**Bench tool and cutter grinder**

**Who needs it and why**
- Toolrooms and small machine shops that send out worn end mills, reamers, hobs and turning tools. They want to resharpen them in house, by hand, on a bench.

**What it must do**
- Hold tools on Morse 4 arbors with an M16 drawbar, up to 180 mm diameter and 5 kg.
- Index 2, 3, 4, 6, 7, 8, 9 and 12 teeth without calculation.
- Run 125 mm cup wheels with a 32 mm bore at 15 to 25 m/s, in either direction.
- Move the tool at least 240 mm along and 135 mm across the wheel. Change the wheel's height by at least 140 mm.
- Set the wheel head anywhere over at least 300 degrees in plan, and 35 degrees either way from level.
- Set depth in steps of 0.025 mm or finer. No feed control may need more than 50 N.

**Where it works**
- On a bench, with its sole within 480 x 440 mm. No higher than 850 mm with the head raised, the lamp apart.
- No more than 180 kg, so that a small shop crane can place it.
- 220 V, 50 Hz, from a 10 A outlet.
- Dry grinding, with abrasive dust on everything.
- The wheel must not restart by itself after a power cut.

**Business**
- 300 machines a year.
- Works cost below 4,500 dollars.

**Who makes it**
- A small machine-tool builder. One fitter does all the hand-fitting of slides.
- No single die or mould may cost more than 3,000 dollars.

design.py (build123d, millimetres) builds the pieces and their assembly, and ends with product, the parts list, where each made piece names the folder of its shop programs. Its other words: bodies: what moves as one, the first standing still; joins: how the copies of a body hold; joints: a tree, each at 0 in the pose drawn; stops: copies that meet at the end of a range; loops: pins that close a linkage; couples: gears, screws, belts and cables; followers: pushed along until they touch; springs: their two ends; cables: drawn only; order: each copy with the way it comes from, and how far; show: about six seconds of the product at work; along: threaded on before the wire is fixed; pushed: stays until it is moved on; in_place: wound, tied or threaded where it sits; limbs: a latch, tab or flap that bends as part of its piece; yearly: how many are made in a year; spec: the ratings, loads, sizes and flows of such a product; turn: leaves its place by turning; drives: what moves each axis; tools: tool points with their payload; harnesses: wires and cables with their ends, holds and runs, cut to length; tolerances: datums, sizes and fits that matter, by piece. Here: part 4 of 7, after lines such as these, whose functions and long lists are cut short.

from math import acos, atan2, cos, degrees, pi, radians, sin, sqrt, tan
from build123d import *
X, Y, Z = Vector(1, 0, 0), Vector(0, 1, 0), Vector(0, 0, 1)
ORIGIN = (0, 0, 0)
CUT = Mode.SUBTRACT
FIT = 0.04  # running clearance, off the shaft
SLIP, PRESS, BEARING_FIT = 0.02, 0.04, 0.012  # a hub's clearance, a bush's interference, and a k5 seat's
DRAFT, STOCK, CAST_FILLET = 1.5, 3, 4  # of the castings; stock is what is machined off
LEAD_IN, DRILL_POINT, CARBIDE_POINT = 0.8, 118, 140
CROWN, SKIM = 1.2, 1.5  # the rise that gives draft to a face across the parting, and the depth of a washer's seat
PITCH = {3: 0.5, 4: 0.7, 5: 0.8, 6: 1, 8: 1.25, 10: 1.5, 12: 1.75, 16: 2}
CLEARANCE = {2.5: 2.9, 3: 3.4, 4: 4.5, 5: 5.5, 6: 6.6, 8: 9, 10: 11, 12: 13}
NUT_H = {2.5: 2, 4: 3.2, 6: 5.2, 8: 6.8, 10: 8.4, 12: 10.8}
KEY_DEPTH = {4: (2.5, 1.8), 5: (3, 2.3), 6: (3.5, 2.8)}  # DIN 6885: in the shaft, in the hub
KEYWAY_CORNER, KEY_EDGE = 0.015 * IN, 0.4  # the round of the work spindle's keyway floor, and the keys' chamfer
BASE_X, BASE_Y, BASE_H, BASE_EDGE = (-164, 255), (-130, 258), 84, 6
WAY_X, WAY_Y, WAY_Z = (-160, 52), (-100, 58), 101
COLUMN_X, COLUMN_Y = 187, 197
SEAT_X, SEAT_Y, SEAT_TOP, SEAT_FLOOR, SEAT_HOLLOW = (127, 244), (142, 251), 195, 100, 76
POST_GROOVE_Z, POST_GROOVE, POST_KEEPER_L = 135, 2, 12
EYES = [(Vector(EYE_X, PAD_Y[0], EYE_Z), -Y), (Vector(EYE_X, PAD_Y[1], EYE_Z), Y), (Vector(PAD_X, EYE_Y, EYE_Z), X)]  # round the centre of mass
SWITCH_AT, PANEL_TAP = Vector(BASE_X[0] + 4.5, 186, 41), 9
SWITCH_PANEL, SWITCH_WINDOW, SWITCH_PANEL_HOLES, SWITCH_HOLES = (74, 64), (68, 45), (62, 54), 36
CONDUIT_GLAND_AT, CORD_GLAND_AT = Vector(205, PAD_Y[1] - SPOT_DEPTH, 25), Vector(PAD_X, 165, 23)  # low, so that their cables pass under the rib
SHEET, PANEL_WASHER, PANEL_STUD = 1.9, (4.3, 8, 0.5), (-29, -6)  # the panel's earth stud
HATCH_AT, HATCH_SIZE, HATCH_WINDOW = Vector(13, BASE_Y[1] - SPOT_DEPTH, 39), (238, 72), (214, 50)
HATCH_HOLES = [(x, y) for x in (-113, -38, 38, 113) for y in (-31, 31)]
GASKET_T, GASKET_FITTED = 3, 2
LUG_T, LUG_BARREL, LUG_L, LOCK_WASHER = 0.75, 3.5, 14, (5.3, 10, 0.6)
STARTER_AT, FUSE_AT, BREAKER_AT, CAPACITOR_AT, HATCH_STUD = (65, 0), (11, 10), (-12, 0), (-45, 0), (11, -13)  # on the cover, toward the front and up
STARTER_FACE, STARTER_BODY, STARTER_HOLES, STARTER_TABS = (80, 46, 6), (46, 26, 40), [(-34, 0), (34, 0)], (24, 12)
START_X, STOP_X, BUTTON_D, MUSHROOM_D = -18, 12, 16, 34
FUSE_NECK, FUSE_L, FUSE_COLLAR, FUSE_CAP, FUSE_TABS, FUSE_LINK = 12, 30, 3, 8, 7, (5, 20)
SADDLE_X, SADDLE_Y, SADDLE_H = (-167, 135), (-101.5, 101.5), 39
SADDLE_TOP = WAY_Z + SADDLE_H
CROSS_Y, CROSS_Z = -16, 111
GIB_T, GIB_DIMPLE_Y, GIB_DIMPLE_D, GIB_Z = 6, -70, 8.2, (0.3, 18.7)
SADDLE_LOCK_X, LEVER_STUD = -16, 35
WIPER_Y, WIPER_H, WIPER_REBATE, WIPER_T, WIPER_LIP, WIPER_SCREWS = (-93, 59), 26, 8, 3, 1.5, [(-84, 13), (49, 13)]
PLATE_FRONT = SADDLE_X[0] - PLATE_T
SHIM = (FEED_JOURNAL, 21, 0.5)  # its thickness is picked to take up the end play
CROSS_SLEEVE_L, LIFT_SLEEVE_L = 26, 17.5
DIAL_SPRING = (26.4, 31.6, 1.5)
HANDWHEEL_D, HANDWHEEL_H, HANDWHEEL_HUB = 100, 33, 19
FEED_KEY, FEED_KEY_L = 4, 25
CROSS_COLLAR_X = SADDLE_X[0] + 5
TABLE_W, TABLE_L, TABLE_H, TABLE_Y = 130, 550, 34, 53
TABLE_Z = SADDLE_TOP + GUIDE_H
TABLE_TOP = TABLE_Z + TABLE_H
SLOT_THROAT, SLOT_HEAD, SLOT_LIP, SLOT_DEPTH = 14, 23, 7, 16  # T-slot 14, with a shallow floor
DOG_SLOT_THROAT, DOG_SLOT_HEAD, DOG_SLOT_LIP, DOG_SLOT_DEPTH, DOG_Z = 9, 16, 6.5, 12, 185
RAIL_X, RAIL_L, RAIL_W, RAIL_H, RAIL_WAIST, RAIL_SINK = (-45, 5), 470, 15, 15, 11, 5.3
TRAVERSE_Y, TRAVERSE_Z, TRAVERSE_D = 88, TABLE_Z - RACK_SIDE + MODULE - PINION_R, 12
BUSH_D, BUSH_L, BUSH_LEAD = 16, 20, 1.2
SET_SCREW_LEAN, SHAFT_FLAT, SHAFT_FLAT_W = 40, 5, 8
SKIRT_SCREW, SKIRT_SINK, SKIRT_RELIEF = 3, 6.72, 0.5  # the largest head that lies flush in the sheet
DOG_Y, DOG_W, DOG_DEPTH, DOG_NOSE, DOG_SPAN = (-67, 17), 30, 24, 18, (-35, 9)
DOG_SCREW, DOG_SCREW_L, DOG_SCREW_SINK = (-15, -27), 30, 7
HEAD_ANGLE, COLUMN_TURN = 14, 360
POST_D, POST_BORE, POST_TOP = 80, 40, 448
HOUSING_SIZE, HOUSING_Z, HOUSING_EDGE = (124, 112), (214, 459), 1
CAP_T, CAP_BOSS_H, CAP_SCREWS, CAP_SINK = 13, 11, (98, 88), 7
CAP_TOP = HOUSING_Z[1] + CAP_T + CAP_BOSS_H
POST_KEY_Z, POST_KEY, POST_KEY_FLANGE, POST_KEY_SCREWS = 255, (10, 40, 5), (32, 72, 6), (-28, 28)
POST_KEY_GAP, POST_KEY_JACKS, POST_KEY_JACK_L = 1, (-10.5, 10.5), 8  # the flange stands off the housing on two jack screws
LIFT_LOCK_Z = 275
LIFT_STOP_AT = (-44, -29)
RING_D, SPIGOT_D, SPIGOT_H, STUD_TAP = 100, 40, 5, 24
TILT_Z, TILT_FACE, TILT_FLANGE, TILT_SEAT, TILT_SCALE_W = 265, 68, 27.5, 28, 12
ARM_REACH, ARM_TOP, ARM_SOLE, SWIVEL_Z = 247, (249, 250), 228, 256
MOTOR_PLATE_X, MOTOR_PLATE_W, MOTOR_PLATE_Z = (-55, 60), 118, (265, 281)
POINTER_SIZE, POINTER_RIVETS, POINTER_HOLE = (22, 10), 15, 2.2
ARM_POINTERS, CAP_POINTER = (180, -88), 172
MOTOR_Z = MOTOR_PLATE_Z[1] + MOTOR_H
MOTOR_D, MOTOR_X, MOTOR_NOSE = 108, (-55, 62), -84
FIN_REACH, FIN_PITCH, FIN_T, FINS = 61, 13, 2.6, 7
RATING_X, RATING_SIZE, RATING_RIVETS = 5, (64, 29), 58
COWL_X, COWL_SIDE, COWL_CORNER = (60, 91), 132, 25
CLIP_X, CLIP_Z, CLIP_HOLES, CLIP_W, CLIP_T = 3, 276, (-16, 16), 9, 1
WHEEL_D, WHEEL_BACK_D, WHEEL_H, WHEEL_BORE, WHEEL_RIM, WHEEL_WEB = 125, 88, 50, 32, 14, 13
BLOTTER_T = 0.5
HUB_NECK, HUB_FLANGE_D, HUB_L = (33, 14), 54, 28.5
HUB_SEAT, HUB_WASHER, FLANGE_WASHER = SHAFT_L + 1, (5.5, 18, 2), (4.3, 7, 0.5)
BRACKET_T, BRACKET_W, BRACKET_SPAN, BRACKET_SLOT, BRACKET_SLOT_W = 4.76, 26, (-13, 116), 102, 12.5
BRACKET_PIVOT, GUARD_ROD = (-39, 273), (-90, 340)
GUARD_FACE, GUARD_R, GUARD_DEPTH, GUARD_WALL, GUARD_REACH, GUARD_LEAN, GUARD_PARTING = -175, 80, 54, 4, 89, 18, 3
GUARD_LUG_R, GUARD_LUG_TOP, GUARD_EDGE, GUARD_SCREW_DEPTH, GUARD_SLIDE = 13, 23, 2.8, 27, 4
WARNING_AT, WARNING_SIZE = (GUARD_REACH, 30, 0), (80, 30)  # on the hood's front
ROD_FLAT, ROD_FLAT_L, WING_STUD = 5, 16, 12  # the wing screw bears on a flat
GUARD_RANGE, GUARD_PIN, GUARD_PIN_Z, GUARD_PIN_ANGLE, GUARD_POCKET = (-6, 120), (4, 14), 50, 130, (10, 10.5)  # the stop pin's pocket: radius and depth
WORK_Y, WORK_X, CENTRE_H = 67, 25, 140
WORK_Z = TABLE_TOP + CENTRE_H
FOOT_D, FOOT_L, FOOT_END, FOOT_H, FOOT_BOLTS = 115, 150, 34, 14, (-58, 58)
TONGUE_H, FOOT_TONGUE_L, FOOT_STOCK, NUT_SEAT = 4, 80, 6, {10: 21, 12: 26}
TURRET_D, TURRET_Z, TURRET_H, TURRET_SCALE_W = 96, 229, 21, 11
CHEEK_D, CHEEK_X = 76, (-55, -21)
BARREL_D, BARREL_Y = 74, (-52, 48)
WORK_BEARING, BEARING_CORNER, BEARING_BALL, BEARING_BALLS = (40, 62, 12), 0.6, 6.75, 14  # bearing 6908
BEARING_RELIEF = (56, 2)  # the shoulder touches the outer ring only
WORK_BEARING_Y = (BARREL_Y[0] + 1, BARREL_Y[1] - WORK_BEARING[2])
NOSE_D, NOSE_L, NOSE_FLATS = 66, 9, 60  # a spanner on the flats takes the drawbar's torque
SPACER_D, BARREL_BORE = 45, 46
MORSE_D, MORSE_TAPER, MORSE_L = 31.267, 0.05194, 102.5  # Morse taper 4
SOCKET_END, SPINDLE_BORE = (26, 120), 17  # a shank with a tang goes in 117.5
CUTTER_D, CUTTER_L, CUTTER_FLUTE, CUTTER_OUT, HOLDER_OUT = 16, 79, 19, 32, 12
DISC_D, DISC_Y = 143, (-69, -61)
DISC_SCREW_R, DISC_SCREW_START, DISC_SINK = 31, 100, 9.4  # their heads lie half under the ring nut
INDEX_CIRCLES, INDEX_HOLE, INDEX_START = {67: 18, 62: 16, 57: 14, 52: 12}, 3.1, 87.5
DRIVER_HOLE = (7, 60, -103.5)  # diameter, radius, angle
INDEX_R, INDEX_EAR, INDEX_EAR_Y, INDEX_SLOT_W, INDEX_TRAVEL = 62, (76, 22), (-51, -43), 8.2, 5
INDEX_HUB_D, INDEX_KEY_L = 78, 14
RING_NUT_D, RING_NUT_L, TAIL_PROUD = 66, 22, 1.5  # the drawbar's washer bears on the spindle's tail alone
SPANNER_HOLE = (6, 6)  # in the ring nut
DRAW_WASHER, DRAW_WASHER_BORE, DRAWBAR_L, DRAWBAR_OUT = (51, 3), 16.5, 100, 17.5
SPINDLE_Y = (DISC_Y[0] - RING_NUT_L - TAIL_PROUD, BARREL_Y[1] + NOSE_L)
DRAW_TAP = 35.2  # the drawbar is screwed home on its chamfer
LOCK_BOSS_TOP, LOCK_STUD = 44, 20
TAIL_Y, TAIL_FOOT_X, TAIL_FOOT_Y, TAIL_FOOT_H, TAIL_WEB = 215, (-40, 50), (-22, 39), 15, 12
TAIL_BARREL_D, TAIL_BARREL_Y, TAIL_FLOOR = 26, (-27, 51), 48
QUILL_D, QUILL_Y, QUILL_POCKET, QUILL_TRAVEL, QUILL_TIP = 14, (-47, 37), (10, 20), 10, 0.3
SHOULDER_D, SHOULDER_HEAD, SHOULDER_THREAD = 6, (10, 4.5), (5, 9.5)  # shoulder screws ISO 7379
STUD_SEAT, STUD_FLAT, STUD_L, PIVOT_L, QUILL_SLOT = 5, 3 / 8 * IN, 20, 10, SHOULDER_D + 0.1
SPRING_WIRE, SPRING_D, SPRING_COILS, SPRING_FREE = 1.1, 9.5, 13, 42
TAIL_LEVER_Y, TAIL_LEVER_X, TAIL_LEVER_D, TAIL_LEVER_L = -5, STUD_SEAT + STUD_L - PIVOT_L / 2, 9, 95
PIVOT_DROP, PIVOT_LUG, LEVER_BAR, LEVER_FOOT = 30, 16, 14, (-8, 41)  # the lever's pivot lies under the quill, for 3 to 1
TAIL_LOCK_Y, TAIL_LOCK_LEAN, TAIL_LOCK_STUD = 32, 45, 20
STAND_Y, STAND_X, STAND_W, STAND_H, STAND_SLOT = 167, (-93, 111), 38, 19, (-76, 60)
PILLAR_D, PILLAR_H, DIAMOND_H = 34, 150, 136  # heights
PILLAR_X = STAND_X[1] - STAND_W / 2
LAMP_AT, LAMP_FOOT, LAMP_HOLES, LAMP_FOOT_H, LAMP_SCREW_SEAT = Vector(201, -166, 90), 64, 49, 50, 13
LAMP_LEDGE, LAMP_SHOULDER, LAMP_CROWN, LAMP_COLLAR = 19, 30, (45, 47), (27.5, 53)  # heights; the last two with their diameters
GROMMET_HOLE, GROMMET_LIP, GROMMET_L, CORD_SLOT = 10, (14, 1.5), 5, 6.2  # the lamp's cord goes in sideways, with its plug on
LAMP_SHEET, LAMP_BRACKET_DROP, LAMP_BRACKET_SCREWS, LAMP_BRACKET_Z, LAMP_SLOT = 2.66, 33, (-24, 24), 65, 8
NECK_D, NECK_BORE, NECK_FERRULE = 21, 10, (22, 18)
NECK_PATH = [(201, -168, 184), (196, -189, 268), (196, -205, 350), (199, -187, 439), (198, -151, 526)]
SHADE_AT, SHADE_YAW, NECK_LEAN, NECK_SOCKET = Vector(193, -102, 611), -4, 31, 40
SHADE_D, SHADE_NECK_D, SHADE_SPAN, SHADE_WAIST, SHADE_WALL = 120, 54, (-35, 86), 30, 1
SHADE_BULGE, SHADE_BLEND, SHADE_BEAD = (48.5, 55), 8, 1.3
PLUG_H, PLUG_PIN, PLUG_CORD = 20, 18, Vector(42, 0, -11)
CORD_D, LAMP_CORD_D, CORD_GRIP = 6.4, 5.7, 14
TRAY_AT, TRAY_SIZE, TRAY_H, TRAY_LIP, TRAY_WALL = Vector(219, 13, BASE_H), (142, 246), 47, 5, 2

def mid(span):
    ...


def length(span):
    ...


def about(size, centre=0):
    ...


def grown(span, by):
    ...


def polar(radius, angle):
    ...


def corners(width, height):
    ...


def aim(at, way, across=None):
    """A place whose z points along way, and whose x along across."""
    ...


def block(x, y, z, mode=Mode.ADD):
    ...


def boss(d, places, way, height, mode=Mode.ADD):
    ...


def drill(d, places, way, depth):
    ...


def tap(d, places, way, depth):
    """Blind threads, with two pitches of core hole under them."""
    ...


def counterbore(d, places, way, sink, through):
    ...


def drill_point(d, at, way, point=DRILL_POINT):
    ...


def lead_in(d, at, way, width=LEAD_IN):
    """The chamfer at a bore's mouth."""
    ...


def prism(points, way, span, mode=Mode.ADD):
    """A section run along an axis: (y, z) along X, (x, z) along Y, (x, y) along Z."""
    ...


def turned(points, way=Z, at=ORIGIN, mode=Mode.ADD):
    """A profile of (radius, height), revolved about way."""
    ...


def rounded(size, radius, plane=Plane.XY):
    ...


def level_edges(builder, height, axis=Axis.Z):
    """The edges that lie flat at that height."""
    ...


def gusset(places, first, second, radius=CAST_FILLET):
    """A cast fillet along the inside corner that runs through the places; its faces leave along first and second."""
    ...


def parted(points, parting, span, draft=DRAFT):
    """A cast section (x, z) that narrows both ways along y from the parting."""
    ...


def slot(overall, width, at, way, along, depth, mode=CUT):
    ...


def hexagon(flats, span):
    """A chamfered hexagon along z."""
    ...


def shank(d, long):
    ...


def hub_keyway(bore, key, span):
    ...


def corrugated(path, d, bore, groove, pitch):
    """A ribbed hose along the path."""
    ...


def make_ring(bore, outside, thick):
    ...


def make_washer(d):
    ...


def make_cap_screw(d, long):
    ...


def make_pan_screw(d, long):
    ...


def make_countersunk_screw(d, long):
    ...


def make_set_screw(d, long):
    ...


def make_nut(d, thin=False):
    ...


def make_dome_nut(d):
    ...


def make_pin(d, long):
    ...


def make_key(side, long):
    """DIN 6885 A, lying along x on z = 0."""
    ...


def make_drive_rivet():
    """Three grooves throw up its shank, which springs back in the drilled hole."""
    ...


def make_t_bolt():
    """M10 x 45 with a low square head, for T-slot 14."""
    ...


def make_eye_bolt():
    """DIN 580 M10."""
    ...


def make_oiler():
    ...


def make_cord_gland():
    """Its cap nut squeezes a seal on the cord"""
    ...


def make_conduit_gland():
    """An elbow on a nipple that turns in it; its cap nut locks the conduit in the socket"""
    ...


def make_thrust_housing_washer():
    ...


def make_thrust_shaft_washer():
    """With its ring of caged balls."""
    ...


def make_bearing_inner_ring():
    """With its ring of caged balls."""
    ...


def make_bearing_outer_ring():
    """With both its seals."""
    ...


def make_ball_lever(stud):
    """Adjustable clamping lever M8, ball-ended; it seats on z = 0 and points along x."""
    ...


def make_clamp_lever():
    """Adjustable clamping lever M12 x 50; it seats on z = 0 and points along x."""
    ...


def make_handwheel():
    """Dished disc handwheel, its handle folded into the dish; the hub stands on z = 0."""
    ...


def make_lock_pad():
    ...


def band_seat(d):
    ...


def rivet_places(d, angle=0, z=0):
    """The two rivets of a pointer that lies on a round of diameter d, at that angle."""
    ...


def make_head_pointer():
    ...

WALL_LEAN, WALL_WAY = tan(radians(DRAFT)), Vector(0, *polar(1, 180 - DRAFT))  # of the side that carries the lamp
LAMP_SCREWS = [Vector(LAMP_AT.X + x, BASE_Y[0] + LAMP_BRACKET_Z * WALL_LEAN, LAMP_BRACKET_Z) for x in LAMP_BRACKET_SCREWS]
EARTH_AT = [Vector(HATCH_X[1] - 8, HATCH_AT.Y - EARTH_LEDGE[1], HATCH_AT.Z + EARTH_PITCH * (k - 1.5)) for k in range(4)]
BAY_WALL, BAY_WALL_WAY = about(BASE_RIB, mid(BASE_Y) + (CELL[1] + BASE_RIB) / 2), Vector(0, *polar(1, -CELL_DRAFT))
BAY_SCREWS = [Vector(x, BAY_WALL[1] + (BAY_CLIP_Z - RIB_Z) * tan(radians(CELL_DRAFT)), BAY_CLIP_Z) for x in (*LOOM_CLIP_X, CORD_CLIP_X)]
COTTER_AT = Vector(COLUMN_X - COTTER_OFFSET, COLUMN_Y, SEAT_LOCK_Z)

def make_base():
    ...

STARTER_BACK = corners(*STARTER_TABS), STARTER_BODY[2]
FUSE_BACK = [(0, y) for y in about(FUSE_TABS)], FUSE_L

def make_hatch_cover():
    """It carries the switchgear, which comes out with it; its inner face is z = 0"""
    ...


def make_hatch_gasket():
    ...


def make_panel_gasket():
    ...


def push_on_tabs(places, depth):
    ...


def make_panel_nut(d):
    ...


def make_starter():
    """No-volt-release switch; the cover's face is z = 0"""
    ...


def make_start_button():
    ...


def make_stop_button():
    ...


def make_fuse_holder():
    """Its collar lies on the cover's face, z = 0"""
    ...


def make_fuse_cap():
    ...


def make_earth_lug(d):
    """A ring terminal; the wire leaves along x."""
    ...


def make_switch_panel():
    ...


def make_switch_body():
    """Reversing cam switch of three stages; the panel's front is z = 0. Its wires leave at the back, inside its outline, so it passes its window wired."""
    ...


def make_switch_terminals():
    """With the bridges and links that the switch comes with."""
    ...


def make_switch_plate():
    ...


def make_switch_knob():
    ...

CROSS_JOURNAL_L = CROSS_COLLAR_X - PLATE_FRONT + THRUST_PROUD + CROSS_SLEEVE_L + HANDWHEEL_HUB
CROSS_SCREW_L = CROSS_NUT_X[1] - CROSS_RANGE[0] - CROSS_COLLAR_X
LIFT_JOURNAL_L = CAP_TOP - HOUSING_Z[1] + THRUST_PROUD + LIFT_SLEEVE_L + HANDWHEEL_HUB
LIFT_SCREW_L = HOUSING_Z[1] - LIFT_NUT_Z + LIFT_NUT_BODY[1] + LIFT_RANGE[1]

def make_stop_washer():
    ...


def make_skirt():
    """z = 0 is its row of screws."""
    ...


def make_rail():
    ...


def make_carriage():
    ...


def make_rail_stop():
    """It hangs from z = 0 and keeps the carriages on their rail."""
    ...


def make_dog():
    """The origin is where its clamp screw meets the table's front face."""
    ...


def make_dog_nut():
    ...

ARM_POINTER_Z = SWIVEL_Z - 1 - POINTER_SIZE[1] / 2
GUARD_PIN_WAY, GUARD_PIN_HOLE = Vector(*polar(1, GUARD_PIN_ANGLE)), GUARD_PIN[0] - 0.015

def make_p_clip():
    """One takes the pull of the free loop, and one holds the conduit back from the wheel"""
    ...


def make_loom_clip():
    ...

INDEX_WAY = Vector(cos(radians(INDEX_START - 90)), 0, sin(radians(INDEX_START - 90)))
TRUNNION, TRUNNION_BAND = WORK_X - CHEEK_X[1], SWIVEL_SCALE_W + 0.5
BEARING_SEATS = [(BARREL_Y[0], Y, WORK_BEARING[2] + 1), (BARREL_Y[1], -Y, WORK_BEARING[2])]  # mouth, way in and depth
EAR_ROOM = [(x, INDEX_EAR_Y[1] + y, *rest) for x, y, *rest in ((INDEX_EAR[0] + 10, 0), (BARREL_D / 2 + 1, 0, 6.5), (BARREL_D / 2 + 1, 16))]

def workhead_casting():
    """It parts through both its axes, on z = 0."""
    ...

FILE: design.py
def make_workhead_housing():
    """The spindle is the y axis, the tilt axis is x."""
    radii, step, spigot = (min(INDEX_CIRCLES), max(INDEX_CIRCLES)), TRUNNION - TRUNNION_BAND, (SPIGOT_D - FIT) / 2
    with BuildPart() as housing:
        add(workhead_casting())
        turned([(0, TRUNNION + SPIGOT_H), (spigot, TRUNNION + SPIGOT_H), (spigot, TRUNNION), (band_seat(CHEEK_D), TRUNNION), (band_seat(CHEEK_D), step), (CHEEK_D, step), (CHEEK_D, CHEEK_D), (0, CHEEK_D)], -X, mode=CUT)
        drill(BARREL_BORE, [(0, BARREL_Y[0], 0)], Y, length(BARREL_Y))
        for y, way, depth in BEARING_SEATS:
            drill(3 * BARREL_D, [(0, y, 0)], -way, 2 * STOCK)
            drill(WORK_BEARING[1], [(0, y, 0)], way, depth)  # H7: the outer rings are pushed in by hand
            drill(BEARING_RELIEF[0], [(0, y, 0)], way, depth + BEARING_RELIEF[1])
            lead_in(WORK_BEARING[1], (0, y, 0), way)
        # the ear whose slot sets the index pin to any circle
        block((BARREL_D / 2 + 1, INDEX_EAR[0]), (BARREL_Y[0], INDEX_EAR_Y[0]), about(BARREL_D), CUT)
        prism(EAR_ROOM + [(EAR_ROOM[0][0], EAR_ROOM[-1][1])], Z, about(BARREL_D), CUT)
        slot(length(radii) + INDEX_SLOT_W, INDEX_SLOT_W, INDEX_WAY * mid(radii) + Y * INDEX_EAR_Y[0], Y, INDEX_WAY, length(INDEX_EAR_Y))
        tap(12, [(-TRUNNION - SPIGOT_H, 0, 0)], X, 22)
        drill(8, [ORIGIN], Z, LOCK_BOSS_TOP)
    return housing.part


SOCKET_L = (MORSE_D - SOCKET_END[0]) / MORSE_TAPER
SPINDLE_THREAD = (-length(SPINDLE_Y), DISC_Y[0] + 2 - SPINDLE_Y[1])
FRONT_SEAT_END = WORK_BEARING_Y[1] - SPINDLE_Y[1]
SPACER_Y = (WORK_BEARING_Y[0] + WORK_BEARING[2], WORK_BEARING_Y[1])


def make_bearing_spacer():
    """It is ground to suit the housing's shoulders, so that the ring nut is drawn tight without loading the balls"""
    return make_ring(WORK_BEARING[0] + FIT, SPACER_D, length(SPACER_Y))


def make_work_spindle():
    """Its nose is z = 0, with a Morse 4 socket; the tail, threaded M40 x 1.5, points to -z. The front bearing is pressed on (k5), and the rear one slides on (g5)."""
    r, seat, (tail, run_out) = WORK_BEARING[0] / 2, (WORK_BEARING[0] + BEARING_FIT) / 2, SPINDLE_THREAD
    slide = (WORK_BEARING[0] - BEARING_FIT) / 2
    with BuildPart() as spindle:
        turned([(MORSE_D / 2, 0), (NOSE_D / 2 - 1, 0), (NOSE_D / 2, -1), (NOSE_D / 2, 1 - NOSE_L), (r + 3, 1 - NOSE_L, 0.8), (r + 3, -NOSE_L), (seat, -NOSE_L, BEARING_CORNER),
                (seat, FRONT_SEAT_END), (slide, FRONT_SEAT_END - 1), (slide, run_out + 1), (r, run_out), (r, tail + 1), (r - 1, tail),
                (SPINDLE_BORE / 2, tail), (SPINDLE_BORE / 2, -SOCKET_END[1]), (SOCKET_END[0] / 2, -SOCKET_END[1]), (SOCKET_END[0] / 2, -SOCKET_L)])
        block(about(2 * NOSE_D), about(NOSE_FLATS), (tail, 0), Mode.INTERSECT)
        slot(INDEX_KEY_L, 6, (r - KEY_DEPTH[6][0], 0, DISC_Y[1] + 1 - SPINDLE_Y[1]), X, Z, r)
        fillet(level_edges(spindle, r - KEY_DEPTH[6][0], Axis.X), KEYWAY_CORNER)
    return spindle.part


def make_cutter_holder():
    """Morse 4 shank with an M16 draw thread and a side screw; the gauge line is z = 0"""
    with BuildPart() as holder:
        turned([(0, -MORSE_L), ((MORSE_D - MORSE_TAPER * MORSE_L) / 2, -MORSE_L), (MORSE_D / 2, 0), (MORSE_D / 2, HOLDER_OUT - 1), (MORSE_D / 2 - 1, HOLDER_OUT), (0, HOLDER_OUT)])
        tap(16, [(0, 0, -MORSE_L)], Z, DRAW_TAP)
        drill_point(16 - PITCH[16], (0, 0, DRAW_TAP + 2 * PITCH[16] - MORSE_L), Z, CARBIDE_POINT)
        drill(CUTTER_D, [(0, 0, CUTTER_OUT)], -Z, CUTTER_L)
        drill_point(CUTTER_D, (0, 0, CUTTER_OUT - CUTTER_L), -Z)
        drill(6, [(0, 0, HOLDER_OUT / 2)], X, MORSE_D / 2)
    return holder.part


def make_end_mill():
    """The work: four flutes, its end teeth on z = 0"""
    with BuildPart() as cutter:
        turned([(0, -0.3), (CUTTER_D / 2, 0), (CUTTER_D / 2, -CUTTER_L), (0, -CUTTER_L)])
        for k in range(4):
            flute = Face(Wire.make_circle(CUTTER_D / 4, Plane((*polar(CUTTER_D / 2, 90 * k), 1))))
            add(Solid.extrude_linear_with_rotation(flute, (0, 0, 1), (0, 0, -CUTTER_FLUTE), 75), mode=CUT)
    return cutter.part


def disc_screw_places():
    return [polar(DISC_SCREW_R, DISC_SCREW_START + 120 * k) for k in range(3)]


def make_index_hub():
    """The disc lies on z = 0; the spigot below bears on the rear bearing"""
    long, bore = WORK_BEARING_Y[0] - DISC_Y[1], WORK_BEARING[0]
    with BuildPart() as hub:
        boss(INDEX_HUB_D, [ORIGIN], -Z, long - 2)
        boss(bore + 7, [ORIGIN], -Z, long)
        drill(bore + FIT, [ORIGIN], -Z, long)
        hub_keyway(bore, 6, (-long, 0))
        drill(4, disc_screw_places(), -Z, long)
    return hub.part


def index_hole_places():
    return [polar(r, INDEX_START + 360 * k / holes) for r, holes in INDEX_CIRCLES.items() for k in range(holes)]


def make_index_disc():
    thick = length(DISC_Y)
    with BuildPart() as disc:
        add(make_ring(WORK_BEARING[0] + FIT, DISC_D, thick))
        chamfer(disc.edges().filter_by(GeomType.CIRCLE), 0.6)
        hub_keyway(WORK_BEARING[0], 6, (0, thick))
        drill(INDEX_HOLE, index_hole_places(), Z, thick)
        drill(DRIVER_HOLE[0], [polar(*DRIVER_HOLE[1:])], Z, thick)
        with Locations(*[(*at, thick) for at in disc_screw_places()]):
            CounterSinkHole(CLEARANCE[4] / 2, DISC_SINK / 2, counter_sink_angle=90)
    return disc.part


def make_ring_nut():
    """M40 x 1.5; it clamps disc, hub, inner rings and spacer, and is locked by a screw along x."""
    with BuildPart() as nut:
        add(make_ring(WORK_BEARING[0], RING_NUT_D, RING_NUT_L))
        chamfer(nut.edges().filter_by(GeomType.CIRCLE), 1.2)
        drill(8, [(0, 0, RING_NUT_L / 2)], X, RING_NUT_D / 2)
        drill(SPANNER_HOLE[0], [(-RING_NUT_D / 2, 0, RING_NUT_L / 2)], X, SPANNER_HOLE[1])
    return nut.part


def make_drawbar_washer():
    return make_ring(DRAW_WASHER_BORE, *DRAW_WASHER)


def make_plunger_body():
    """Index plunger M8 x 1; its hexagon seats on z = 0."""
    with BuildPart() as body:
        shank(8, 16)
        add(hexagon(12, (0, 12)))
        turned([(0, -16), (1.53, -16), (1.53, -10), (2.6, -10), (2.6, INDEX_TRAVEL - 7), (1.53, INDEX_TRAVEL - 7), (1.53, 12), (0, 12)], mode=CUT)
    return body.part


def make_plunger_pin():
    tip = DISC_Y[1] - INDEX_EAR_Y[1] - INDEX_TRAVEL + 1
    with BuildPart() as pin:
        turned([(0, tip), (1.2, tip), (1.5, tip + 0.5), (1.5, -10), (2.5, -10), (2.5, -7), (1.5, -7), (1.5, 12), (5, 12), (5, 19), (9, 21), (9, 26, 2), (0, 26)])
    return pin.part


# ---------------------------------------------------------------- tailstock and dresser

TAIL_LOCK_WAY = Vector(sin(radians(TAIL_LOCK_LEAN)), 0, cos(radians(TAIL_LOCK_LEAN)))
PIVOT_AT = Vector(WORK_X + TAIL_LEVER_X - PIVOT_L / 2, TAIL_LEVER_Y, CENTRE_H - PIVOT_DROP)
LEVER_T, LEVER_SLOT = PIVOT_L - 0.2, (PIVOT_DROP - 0.5, PIVOT_DROP + 2)


def tailstock_casting():
    """It parts on the back of its web, through the lock's boss."""
    axis, back, parting, web = Vector(WORK_X, 0, CENTRE_H), TAIL_FOOT_X[1], TAIL_LOCK_Y, TAIL_LOCK_Y - TAIL_WEB
    neck, sole, top, r = CENTRE_H - 22, -TONGUE_H - STOCK, TAIL_FOOT_H + SKIM + 0.8, TAIL_BARREL_D / 2
    (low, high), nose = about(PIVOT_LUG, PIVOT_AT.Z), TAIL_BARREL_Y[0] - STOCK
    lug = [(WORK_X + 9, high + 5, 3), (PIVOT_AT.X + STOCK, high, 3), (PIVOT_AT.X + STOCK, low, 3), (WORK_X + 12, low - 5, 3)]
    spine = [(WORK_X - 7, CENTRE_H), (WORK_X + 9, CENTRE_H), *lug, (back - 2, top - 3)]
    corner = Vector(back - 4.1 - TAIL_WEB, web, top - 0.3)
    with BuildPart() as stock:
        parted([(TAIL_FOOT_X[0], sole), (back, sole), (back, top, 3), (TAIL_FOOT_X[0], top, 3)], parting, TAIL_FOOT_Y)
        parted([(TAIL_FOOT_X[0] + 2, top - 3), (WORK_X - 7, neck - 12, 10), *spine], parting, (web,))
        parted([(back - 4 - TAIL_WEB, top - 3), (WORK_X - 6, neck), *spine], parting, (TAIL_FOOT_Y[0] + 4,))
        for end, first, second in (((TAIL_FOOT_X[0] + 8, web, corner.Z), -Y, Z), (corner + (Vector(WORK_X - 5.7, web, neck) - corner) * 0.8, -Y, -X), (corner + (1, TAIL_FOOT_Y[0] + 5 - web, -1), -X, Z)):
            gusset([corner, end], first, second)
        gusset([(x, parting, top) for x in grown(TAIL_FOOT_X, -9)], Y, Z, STOCK)
        turned([(0, nose), (r - 0.6, nose), (r + 0.4, parting), (r, TAIL_BARREL_Y[1], 5), (0, TAIL_BARREL_Y[1])], Y, axis)
        turned([(0, 0), (7, 0), (7, 18, 1), (0, 18.2)], TAIL_LOCK_WAY, axis + Y * parting)
    return stock.part


def make_tailstock():
    """Its bolt hole meets the sole at the origin."""
    axis, tongue = Vector(WORK_X, 0, CENTRE_H), (SLOT_THROAT - FIT) / 2
    half = [(tongue, -TONGUE_H), (tongue, 0), (TABLE_W, 0), (TABLE_W, -TABLE_H)]
    with BuildPart() as stock:
        add(tailstock_casting())
        prism(half + [(-x, z) for x, z in reversed(half)], Y, TAIL_FOOT_Y, CUT)
        drill(CLEARANCE[10], [(0, 0, -TONGUE_H)], Z, TAIL_FOOT_H + TONGUE_H)
        drill(NUT_SEAT[10], [(0, 0, TAIL_FOOT_H)], Z, STOCK)
        drill(TAIL_BARREL_D + 2, [axis + Y * TAIL_BARREL_Y[0]], -Y, STOCK)
        for d, floor in ((QUILL_D - 0.5, TAIL_FLOOR), (QUILL_D, TAIL_FLOOR - 0.6)):
            drill(d, [axis + Y * floor], -Y, length(TAIL_BARREL_Y))
        drill(6, [axis + Y * TAIL_LOCK_Y], TAIL_LOCK_WAY, 19)
        slot(QUILL_TRAVEL + QUILL_SLOT, QUILL_SLOT, axis + Y * (TAIL_LEVER_Y + QUILL_TRAVEL / 2), X, Y, TAIL_BARREL_D)
        block((PIVOT_AT.X, TAIL_FOOT_X[1]), TAIL_FOOT_Y, about(2 * PIVOT_LUG, PIVOT_AT.Z), CUT)
        tap(SHOULDER_THREAD[0], [PIVOT_AT], -X, 11)
    return stock.part


def make_quill():
    """A 60 degree centre; its point is z = 0 and the spring sits in its far end."""
    r, long = (QUILL_D - FIT) / 2, length(QUILL_Y)
    with BuildPart() as quill:
        turned([(0, 0), (QUILL_TIP, 0), (r, (r - QUILL_TIP) / tan(pi / 6)), (r, long - 0.5), (r - 0.5, long), (0, long)])
        drill(QUILL_POCKET[0], [(0, 0, long)], -Z, QUILL_POCKET[1])
        drill_point(QUILL_POCKET[0], (0, 0, long - QUILL_POCKET[1]), -Z)
        drill(SHOULDER_THREAD[0], [(-QUILL_D / 2, 0, TAIL_LEVER_Y - QUILL_Y[0])], X, QUILL_D)
        block((STUD_SEAT, QUILL_D), about(QUILL_D), about(STUD_FLAT, TAIL_LEVER_Y - QUILL_Y[0]), CUT)
    return quill.part


def make_quill_lever():
    """Its pivot is the x axis; the quill's stud runs in its slot."""
    r, bar, (heel, knee) = TAIL_LEVER_D / 2, LEVER_BAR / 2, LEVER_FOOT
    with BuildPart() as lever:
        turned([(0, heel), (bar - 1, heel), (bar, heel + 1), (bar, knee), (r, knee + bar - r, 2), (r, TAIL_LEVER_L - 1), (r - 1, TAIL_LEVER_L), (0, TAIL_LEVER_L)])
        block(about(LEVER_T), about(2 * LEVER_BAR), (heel, TAIL_LEVER_L), Mode.INTERSECT)
        drill(QUILL_SLOT, [(-bar, 0, 0)], X, LEVER_BAR)
        slot(length(LEVER_SLOT) + QUILL_SLOT, QUILL_SLOT, (-bar, 0, mid(LEVER_SLOT)), X, Z, LEVER_BAR)
    return lever.part


def make_lever_cap():
    r = TAIL_LEVER_D / 2 - 0.045
    with BuildPart() as cap:
        turned([(0, 0), (r, 0), (r, -16), (r + 1.2, -16), (r + 1.2, 0.5, 2), (1.5, 3.5), (0, 3.5)])
    return cap.part


def stand_casting():
    r = PILLAR_D / 2
    with BuildPart() as pillar:
        turned([(0, STAND_H - 1), (r + 5, STAND_H - 1), (r + 5, STAND_H), (r - 0.8, STAND_H, CAST_FILLET), (r - 3.2, PILLAR_H, 2), (0, PILLAR_H)], at=(PILLAR_X, 0, 0))
        with BuildSketch(Plane((mid(STAND_X), 0, STAND_H - 1))):
            SlotOverall(length(STAND_X) - 1.6, STAND_W - 1.6)
        extrude(amount=PILLAR_H, taper=1, mode=Mode.INTERSECT)
    with BuildPart() as stand:
        with BuildSketch(Plane((mid(STAND_X), 0, -STOCK))):
            SlotOverall(length(STAND_X), STAND_W)
        extrude(amount=STOCK + STAND_H, taper=DRAFT)
        fillet(level_edges(stand, STAND_H), 1.5)
        add(pillar.part)
    return stand.part


def make_dresser_stand():
    """Its slotted foot lies across the table; the pillar holds the diamond"""
    with BuildPart() as stand:
        add(stand_casting())
        split(bisect_by=Plane.XY)
        slot(length(STAND_SLOT), CLEARANCE[10], (mid(STAND_SLOT), 0, 0), Z, X, STAND_H)
        drill(10, [(PILLAR_X - PILLAR_D / 2, 0, DIAMOND_H)], X, PILLAR_D)
        drill(6, [(PILLAR_X, 0, DIAMOND_H)], Z, PILLAR_H - DIAMOND_H)
    return stand.part


def make_diamond():
    with BuildPart() as diamond:
        turned([(0, -20), (4.98, -20), (4.98, 19), (0.6, 25), (0, 25.5)])
    return diamond.part


# ---------------------------------------------------------------- lamp, tray and plugs

SHADE = Pos(SHADE_AT) * Rot(0, 0, SHADE_YAW) * aim(ORIGIN, -X, (0, -sin(radians(NECK_LEAN)), -cos(radians(NECK_LEAN))))
NECK_WAY = -SHADE.x_axis.direction

def make_lamp_bracket():
    """The lamp stands on z = 0; the leg leans with the base's wall."""
    t, leg = LAMP_SHEET, LAMP_SHEET / cos(radians(DRAFT))
    wall = BASE_Y[0] + LAMP_AT.Z * WALL_LEAN - LAMP_AT.Y
    toe = Vector(0, wall - LAMP_BRACKET_DROP * WALL_LEAN, -LAMP_BRACKET_DROP)
    tip = toe + WALL_WAY * t
    with BuildPart() as bracket:
        prism([(-LAMP_FOOT / 2, 0), (wall, 0, 2 * t), (toe.Y, toe.Z), (tip.Y, tip.Z), (wall - t * WALL_LEAN - leg, -t, t), (-LAMP_FOOT / 2, -t)], X, about(LAMP_FOOT))
        drill(CLEARANCE[4], corners(LAMP_HOLES, LAMP_HOLES), -Z, t)
        drill(GROMMET_HOLE, [ORIGIN], -Z, t)
        block((0, LAMP_FOOT / 2), about(CORD_SLOT), (-t, 0), CUT)
        for at, side in zip(LAMP_SCREWS, (1, -1)):
            slot(LAMP_SLOT + CLEARANCE[5], CLEARANCE[5], at - LAMP_AT + X * (side * LAMP_SLOT / 2), WALL_WAY, X, t)
    return bracket.part


def make_lamp_foot():
    """A square block that runs into a round top; the gooseneck stands in its collar."""
    with BuildPart() as foot:
        block(about(LAMP_FOOT), about(LAMP_FOOT), (0, LAMP_SHOULDER))
        with BuildSketch(Plane((0, 0, LAMP_CROWN[1]), x_dir=X + Y)) as crown:
            Circle(LAMP_CROWN[0] / 2)
        loft([foot.faces().sort_by(Axis.Z)[-1], crown.sketch])
        boss(LAMP_COLLAR[0], [ORIGIN], Z, LAMP_COLLAR[1])
        drill(NECK_D + 2, [(0, 0, LAMP_FOOT_H)], Z, LAMP_COLLAR[1])
        for x, y in corners(LAMP_FOOT, LAMP_FOOT):
            extrude(rounded((30, 30), 8, Plane((x, y, LAMP_LEDGE))), LAMP_FOOT_H, mode=CUT)
        fillet(foot.edges().filter_by(Axis.Z).group_by(Axis.Z)[0], 2)
        counterbore(4, [(*at, LAMP_LEDGE) for at in corners(LAMP_HOLES, LAMP_HOLES)], -Z, LAMP_LEDGE - LAMP_SCREW_SEAT, LAMP_LEDGE)
        drill(LAMP_CORD_D + 1.3, [ORIGIN], Z, LAMP_FOOT_H)
        drill(GROMMET_LIP[0] + 1, [ORIGIN], Z, GROMMET_LIP[1])
    return foot.part


def make_cord_bush():
    """A split strain relief that is shut on the cord; its lip lies between the bracket and the lamp's foot"""
    with BuildPart() as bush:
        boss(GROMMET_LIP[0], [ORIGIN], Z, GROMMET_LIP[1])
        boss(GROMMET_HOLE - 0.3, [ORIGIN], -Z, GROMMET_L)
        Hole(LAMP_CORD_D / 2)
    return bush.part


def neck_path():
    """It rises from the origin."""
    start = LAMP_AT + Z * LAMP_FOOT_H
    with BuildLine() as path:
        Spline(ORIGIN, *[Vector(at) - start for at in NECK_PATH], SHADE_AT - NECK_WAY * NECK_SOCKET - start, tangents=(Z, NECK_WAY), tangent_scalars=(1, 1))
    return path.wire()


def make_gooseneck():
    path = neck_path()
    with BuildPart() as neck:
        add(corrugated(path, NECK_D, NECK_BORE, 1.2, 4.5))
        with Locations(aim(path @ 1, NECK_WAY)):
            add(make_ring(NECK_BORE + 1, *NECK_FERRULE))
    return neck.part


def shade_profile(inset):
    rim, neck, (back, front) = SHADE_D / 2 - inset, SHADE_NECK_D / 2 - inset, SHADE_SPAN
    with BuildSketch(Plane.XZ) as profile:
        with BuildLine():
            Polyline((rim, front), (0, front), (0, back + inset), (6, back + inset))
            RadiusArc((6, back + inset), (neck, back + inset + neck - 6), 6 - neck)
            Line((neck, back + inset + neck - 6), (neck, SHADE_WAIST))
            ThreePointArc((neck, SHADE_WAIST), (SHADE_BULGE[0] - inset, SHADE_BULGE[1]), (rim, front))
        make_face()
        fillet(profile.vertices().sort_by_distance((neck, SHADE_WAIST))[0], SHADE_BLEND + inset)
    return profile.sketch


def make_lamp_shade():
    """It opens toward +z; the gooseneck's socket lies along x."""
    with BuildPart() as shade:
        revolve(shade_profile(0), Axis.Z)
        drill(NECK_FERRULE[0], [ORIGIN], X, NECK_SOCKET)
        revolve(shade_profile(SHADE_WALL), Axis.Z, mode=CUT)
        with Locations((0, 0, SHADE_SPAN[1])):
            Torus(SHADE_D / 2 - SHADE_WALL, SHADE_BEAD)
    return shade.part


def make_lamp_holder():
    """E27, with its turn switch through the shade's end."""
    back = SHADE_SPAN[0] + SHADE_WALL
    with BuildPart() as holder:
        turned([(0, back), (6, back), (19, back + 14), (19, back + 55), (13.5, back + 55), (13.5, back + 30), (0, back + 30)])
    return holder.part


def make_lamp_switch():
    """Its neck, with a fluted ring nut."""
    with BuildPart() as switch:
        turned([(0, 0), (6, 0), (6, 4), (5, 4), (5, 8), (4, 8), (4, 10), (0, 10)])
        drill(1.2, [polar(6.1, 22.5 * k) for k in range(16)], Z, 4)
    return switch.part


def make_lamp_button():
    return make_pin(6, 9)


def make_bulb():
    """Its foot contact is z = 0."""
    with BuildPart() as bulb:
        turned([(0, 0), (13.5, 0, 3), (13.5, 27), (25, 52, 10), (25, 86, 6), (12, 91, 25), (0, 91)])
    return bulb.part


def make_tray():
    """A tool tray with a ribbed carrying handle."""
    body = [side - 2 * TRAY_LIP for side in TRAY_SIZE]
    rim = Plane((0, 0, TRAY_H), x_dir=X, z_dir=-Z)
    with BuildPart() as tray:
        extrude(rounded(body, 12, rim), TRAY_H, taper=4)
        fillet(tray.edges().group_by(Axis.Z)[0], 5)
        extrude(rounded(TRAY_SIZE, 8, rim), 8)
        extrude(rounded([side - 2 * TRAY_WALL for side in body], 10, rim), TRAY_H - TRAY_WALL, taper=4.5, mode=CUT)
        prism([(-58, TRAY_WALL), (-52, TRAY_H + 4, 4), (52, TRAY_H + 4, 4), (58, TRAY_WALL), (40, TRAY_WALL), (38, TRAY_H - 12, 6), (-38, TRAY_H - 12, 6), (-40, TRAY_WALL)], X, about(18))
        for x in (-6, -2, 2, 6):
            block(about(1.6, x), about(110), (TRAY_H, TRAY_H + 4), CUT)
    return tray.part


def make_plug():
    """Three flat pins along +z; the cord leaves along x."""
    with BuildPart() as plug:
        turned([(0, -PLUG_H), (16, -PLUG_H, 5), (19, 0, 1), (0, 0)])
        turned([(0, 0), (7.5, 0), (5, 42), (0, 42)], X, (0, 0, -11))
        for x in range(22, 40, 4):  # ribs of the cord's sleeve
            turned([(4.3, x), (8, x), (8, x + 1.6), (4.3, x + 1.6)], X, (0, 0, -11), CUT)
        with PolarLocations(9, 3):
            Box(6.3, 1.5, PLUG_PIN, align=(Align.CENTER, Align.CENTER, Align.MIN))
    return plug.part


# ---------------------------------------------------------------- places

def spot(place, at=ORIGIN):
    return [round(v, 3) for v in (place * Pos(at)).position]


def heading(place, way=Z):
    return [round(v, 6) for v in (place * Pos(way)).position - place.position]


def on_face(d, angle=0, z=0):
    return [aim(at, way) for at, way in rivet_places(d, angle, z)]


FLIP = Rot(180, 0, 0)
TABLE = Pos(0, TABLE_Y, TABLE_Z)
COLUMN = Pos(COLUMN_X, COLUMN_Y, 0) * Rot(0, 0, HEAD_ANGLE)
POST = COLUMN * Pos(0, 0, SEAT_FLOOR)
TILT = COLUMN * aim((0, -TILT_FACE, TILT_Z), -Y, X)
SWIVEL = COLUMN * Pos(0, -ARM_REACH, 0)
MOTOR = SWIVEL * Pos(0, 0, MOTOR_Z)
SHAFT = MOTOR * aim((MOTOR_NOSE, 0, 0), -X, Z)
WHEEL = SHAFT * Pos(0, 0, HUB_L + BLOTTER_T)
FLANGE = WHEEL * Pos(0, 0, WHEEL_WEB + BLOTTER_T)
RATING = MOTOR * aim((RATING_X, -FIN_REACH, 0), -Y, X)
COVER = MOTOR * aim((COWL_X[1], 0, 0), X, Y)
CLIP = SWIVEL * aim((CLIP_X, -MOTOR_PLATE_W / 2, CLIP_Z), -Y, X)
BRACKET = SWIVEL * aim((MOTOR_PLATE_X[0], *BRACKET_PIVOT), -X, Vector(0, *GUARD_ROD) - Vector(0, *BRACKET_PIVOT))
ROD_SEATS = [SWIVEL * aim((MOTOR_PLATE_X[0] - BRACKET_T, *GUARD_ROD), -X), SWIVEL * aim((MOTOR_PLATE_X[0], *GUARD_ROD), X)]
GUARD = SWIVEL * aim((GUARD_FACE, *GUARD_ROD), X, (0, *polar(1, GUARD_LEAN)))
GUARD_STOP = GUARD * aim(GUARD_PIN_WAY * (GUARD_POCKET[0] - 0.8) + Z * GUARD_PIN_Z, -GUARD_PIN_WAY)
WARNING = GUARD * aim(WARNING_AT, -Z, -X)
WING = GUARD * aim((-ROD_FLAT - WING_STUD, 0, GUARD_SCREW_DEPTH), -X, (0, 1, -0.15))
SWITCH = aim(SWITCH_AT - X * (GASKET_FITTED + SHEET), -X, -Y)
HATCH = aim(HATCH_AT + Y * (GASKET_FITTED + SHEET), Y, -X)
STARTER, FUSE, BREAKER, CAPACITOR = HATCH * Pos(*STARTER_AT), HATCH * Pos(*FUSE_AT), HATCH * Pos(*BREAKER_AT, -SHEET), HATCH * Pos(*CAPACITOR_AT, -SHEET) * FLIP
PANEL_SCREWS = [SWITCH * Pos(*at) for at in corners(*SWITCH_PANEL_HOLES)] + [HATCH * Pos(*at) for at in HATCH_HOLES]
CONDUIT_GLAND, CORD_GLAND = aim(CONDUIT_GLAND_AT, Y, X), aim(CORD_GLAND_AT, X)
EARTHS = [aim(at, Y, -X) for at in EARTH_AT]
EARTH_STUDS = SWITCH * aim((*PANEL_STUD, -SHEET), -Z, Y), HATCH * aim((*HATCH_STUD, -SHEET), -Z, X)
STUD_LUGS = [stud * Pos(0, 0, PANEL_WASHER[2] + NUT_H[4]) for stud in EARTH_STUDS]  # a first nut locks each stud in its sheet
STUD_SEATS = [*EARTH_STUDS, *[lug * Pos(0, 0, LUG_T) for lug in STUD_LUGS]]
*LOOM_CLIPS, CORD_CLIP = BAY_CLIPS = [aim(at, BAY_WALL_WAY, way) for at, way in zip(BAY_SCREWS, (X, X, -X))]  # the loom hangs under its screws, the cord over its own
CROSS_FEED = aim((CROSS_COLLAR_X, CROSS_Y, CROSS_Z), -X, (0, -0.3, -1))
LIFT_FEED = COLUMN * Pos(0, 0, HOUSING_Z[1])
FEEDS = [(CROSS_FEED, CROSS_JOURNAL_L, CROSS_SCREW_L), (LIFT_FEED, LIFT_JOURNAL_L, LIFT_SCREW_L)]
HUBS = [feed * Pos(0, 0, journal - HANDWHEEL_HUB) for feed, journal, _ in FEEDS]
SLEEVES = [hub * Pos(0, 0, -long) for hub, long in zip(HUBS, (CROSS_SLEEVE_L, LIFT_SLEEVE_L))]
THRUSTS = [place for (feed, *_), sleeve in zip(FEEDS, SLEEVES) for place in (feed, sleeve * FLIP * Pos(0, 0, SHIM[2]))]  # the shaft washers' backs
SCREW_ENDS = [feed * Pos(0, 0, -screw) * FLIP for feed, _, screw in FEEDS]
CROSS_POINTER = Pos(PLATE_FRONT + POINTER_SIZE[1] / 2 + 1, CROSS_Y, SADDLE_TOP)
WIPER = aim((SADDLE_X[1] - WIPER_REBATE, 0, WAY_Z), X, Y)
TRAVERSE = aim((0, TRAVERSE_Y, TRAVERSE_Z), X, (0, *polar(1, 90 + SET_SCREW_LEAN)))
RAIL_STOPS = [TABLE * Pos(RAIL_X[1], 0, 0) * Rot(0, 0, turn) * Pos(0, -RAIL_L / 2, 0) for turn in (0, 180)]
DOGS = [Pos(-TABLE_W / 2, y, DOG_Z) for y in DOG_Y]
SADDLE_LOCK = aim((SADDLE_LOCK_X, GIB_DIMPLE_Y, CROSS_Z), -Y, (1, 0, -0.27))
POST_KEEPER = aim((COLUMN_X, COLUMN_Y + (POST_D - FIT) / 2 - POST_GROOVE, POST_GROOVE_Z), Y, -Z)
SEAT_LOCK = aim(COTTER_AT, Y, X)
LIFT_LOCK = COLUMN * aim((0, (POST_D - FIT) / 2, LIFT_LOCK_Z), Y, -Z)
POST_KEY_AT = COLUMN * aim((HOUSING_SIZE[0] / 2 + POST_KEY_GAP, 0, POST_KEY_Z), X, Z)
LIFT_STOP = COLUMN * aim((*LIFT_STOP_AT, HOUSING_Z[0]), -Z)
HEAD_POINTERS = [COLUMN * Rot(0, 0, CAP_POINTER) * Pos(0, 0, CAP_TOP - CAP_BOSS_H / 2), *[SWIVEL * Rot(0, 0, angle) * Pos(0, 0, ARM_POINTER_Z) for angle in ARM_POINTERS]]
TURRET = Pos(0, WORK_Y, TURRET_Z)
WORK = Pos(WORK_X, WORK_Y, WORK_Z)
WORK_TILT = aim((CHEEK_X[0], WORK_Y, WORK_Z), -X, (0, -1, -0.09))
NOSE = WORK * aim((0, SPINDLE_Y[1], 0), Y, X)
DISC = WORK * aim((0, DISC_Y[1], 0), -Y, X)
RING_NUT = DISC * Pos(0, 0, length(DISC_Y)) * Rot(0, 0, 135)
SPINDLE_TAIL = RING_NUT * Pos(0, 0, RING_NUT_L + TAIL_PROUD)
PLUNGER = WORK * aim(INDEX_WAY * INDEX_R + Y * INDEX_EAR_Y[1], Y)
TAIL = Pos(WORK_X, TAIL_Y, WORK_Z)
QUILL_STUD = TAIL * aim((STUD_SEAT, TAIL_LEVER_Y, 0), X, Z)
TAIL_LEVER = TAIL * Pos(TAIL_LEVER_X, TAIL_LEVER_Y, -PIVOT_DROP)
SPRING_Y = (QUILL_Y[1] - QUILL_POCKET[1] - (QUILL_POCKET[0] - SPRING_D) / 2 / tan(radians(DRILL_POINT / 2)), TAIL_FLOOR)
STAND = Pos(0, STAND_Y, TABLE_TOP)
T_BOLTS = [(WORK_Y + FOOT_BOLTS[0], FOOT_H), (WORK_Y + FOOT_BOLTS[1], FOOT_H), (STAND_Y, STAND_H), (TAIL_Y, TAIL_FOOT_H)]
PLUGS = [aim((255, 55, BASE_H + TRAY_WALL + PLUG_H), Z, (-0.2, 1, 0)), aim((250, -23, BASE_H + TRAY_WALL + PLUG_PIN), -Z, (0.4, -1, 0))]


if __name__ == "__main__":
    washer_6, washer_8, washer_10, washer_12 = (make_washer(d) for d in (6, 8, 10, 12))
    screw_4x16, screw_4x20, screw_4x25 = (make_cap_screw(4, long) for long in (16, 20, 25))
    screw_5x12, screw_5x16 = make_cap_screw(5, 12), make_cap_screw(5, 16)
    screw_6x12, screw_6x20, screw_6x25, screw_6x30 = (make_cap_screw(6, long) for long in (12, 20, 25, DOG_SCREW_L))
    screw_8x20, pan_5x10 = make_cap_screw(8, 20), make_pan_screw(5, 10)
    pan_4x10, pan_4x12, pan_4x16, pan_4x30 = (make_pan_screw(4, long) for long in (10, 12, 16, 30))
    skirt_screw, disc_screw = make_countersunk_screw(SKIRT_SCREW, 8), make_countersunk_screw(4, 16)
    gib_screw, jack_screw, set_6x8 = make_set_screw(8, 40), make_set_screw(10, 25), make_set_screw(6, 8)
    nut_6, nut_8, nut_10, thin_nut_12, dome_nut = make_nut(6), make_nut(8), make_nut(10), make_nut(12, thin=True), make_dome_nut(12)
    dowel, rivet, feed_key, t_bolt, eye_bolt, oiler = make_pin(6, 24), make_drive_rivet(), make_key(FEED_KEY, FEED_KEY_L), make_t_bolt(), make_eye_bolt(), make_oiler()
    shaft_washer, housing_washer, shim, flange_washer = make_thrust_shaft_washer(), make_thrust_housing_washer(), make_ring(*SHIM), make_ring(*FLANGE_WASHER)
    bush, dial_spring, blotter = make_ring(TRAVERSE_D, BUSH_D + PRESS, BUSH_L), make_ring(*DIAL_SPRING), make_ring(WHEEL_BORE, HUB_FLANGE_D + 4, BLOTTER_T)
    inner_ring, outer_ring = make_bearing_inner_ring(), make_bearing_outer_ring()
    long_lever, clamp_lever, lock_pad = make_ball_lever(LEVER_STUD), make_clamp_lever(), make_lock_pad()
    handwheel, stop_washer, plug = make_handwheel(), make_stop_washer(), make_plug()
    rail, carriage, rail_stop, skirt, dog, dog_nut = make_rail(), make_carriage(), make_rail_stop(), make_skirt(), make_dog(), make_dog_nut()
    head_pointer, earth_lug, stud_lug, lock_washer, panel_washer = make_head_pointer(), make_earth_lug(5), make_earth_lug(4), make_ring(*LOCK_WASHER), make_ring(*PANEL_WASHER)
    nut_4, stop_pin, key_jack, p_clip, loom_clip = make_nut(4), make_pin(6, 16), make_set_screw(5, POST_KEY_JACK_L), make_p_clip(), make_loom_clip()

    assembly = Compound(children=[
        make_base(),  # Base-1
        *[aim(at, way, Z if way == X else X) * eye_bolt for at, way in EYES],  # Eye bolt
        CONDUIT_GLAND * make_conduit_gland(),  # Conduit gland-1
        CORD_GLAND * make_cord_gland(),  # Cord gland-1
        SWITCH * Pos(0, 0, -SHEET) * make_switch_panel(),  # Switch panel-1
        SWITCH * Pos(0, 0, -SHEET - GASKET_T) * make_panel_gasket(),  # Panel gasket-1
        SWITCH * make_switch_body(),  # Switch body-1
        SWITCH * make_switch_terminals(),  # Switch terminals-1
        SWITCH * make_switch_plate(),  # Switch plate-1
        SWITCH * make_switch_knob(),  # Switch knob-1
        *[SWITCH * Pos(*at, 5) * pan_4x16 for at in corners(SWITCH_HOLES, SWITCH_HOLES)],  # Switch screw
        *[place * panel_washer for place in PANEL_SCREWS],  # Panel washer
        *[place * Pos(0, 0, PANEL_WASHER[2]) * pan_4x12 for place in PANEL_SCREWS],  # Panel screw
        *[stud * FLIP * Pos(0, 0, SHEET) * pan_4x12 for stud in EARTH_STUDS],  # Earth stud
        *[lug * stud_lug for lug in STUD_LUGS],  # Panel earth lug
        *[seat * panel_washer for seat in STUD_SEATS],  # Panel washer
        *[seat * Pos(0, 0, PANEL_WASHER[2]) * nut_4 for seat in STUD_SEATS],  # Earth nut
        HATCH * Pos(0, 0, -SHEET) * make_hatch_cover(),  # Hatch cover-1
        HATCH * Pos(0, 0, -SHEET - GASKET_T) * make_hatch_gasket(),  # Hatch gasket-1
        STARTER * make_starter(),  # Starter-1
        STARTER * push_on_tabs(*STARTER_BACK),  # Starter tabs-1
        STARTER * Pos(START_X, 0, STARTER_FACE[2]) * make_start_button(),  # Start button-1
        STARTER * Pos(STOP_X, 0, STARTER_FACE[2]) * make_stop_button(),  # Stop button-1
        *[STARTER * Pos(*at, STARTER_FACE[2]) * pan_4x16 for at in STARTER_HOLES],  # Switchgear screw
        *[STARTER * Pos(*at, -SHEET) * FLIP * nut_4 for at in STARTER_HOLES],  # Switchgear nut
        FUSE * make_fuse_holder(),  # Fuse holder-1
        FUSE * push_on_tabs(*FUSE_BACK),  # Fuse holder tabs-1
        FUSE * Pos(0, 0, -SHEET) * FLIP * make_panel_nut(FUSE_NECK),  # Fuse holder nut-1
        FUSE * Pos(0, 0, FUSE_COLLAR - FUSE_CAP) * FLIP * make_pin(*FUSE_LINK),  # Fuse-1
        FUSE * Pos(0, 0, FUSE_COLLAR) * make_fuse_cap(),  # Fuse cap-1
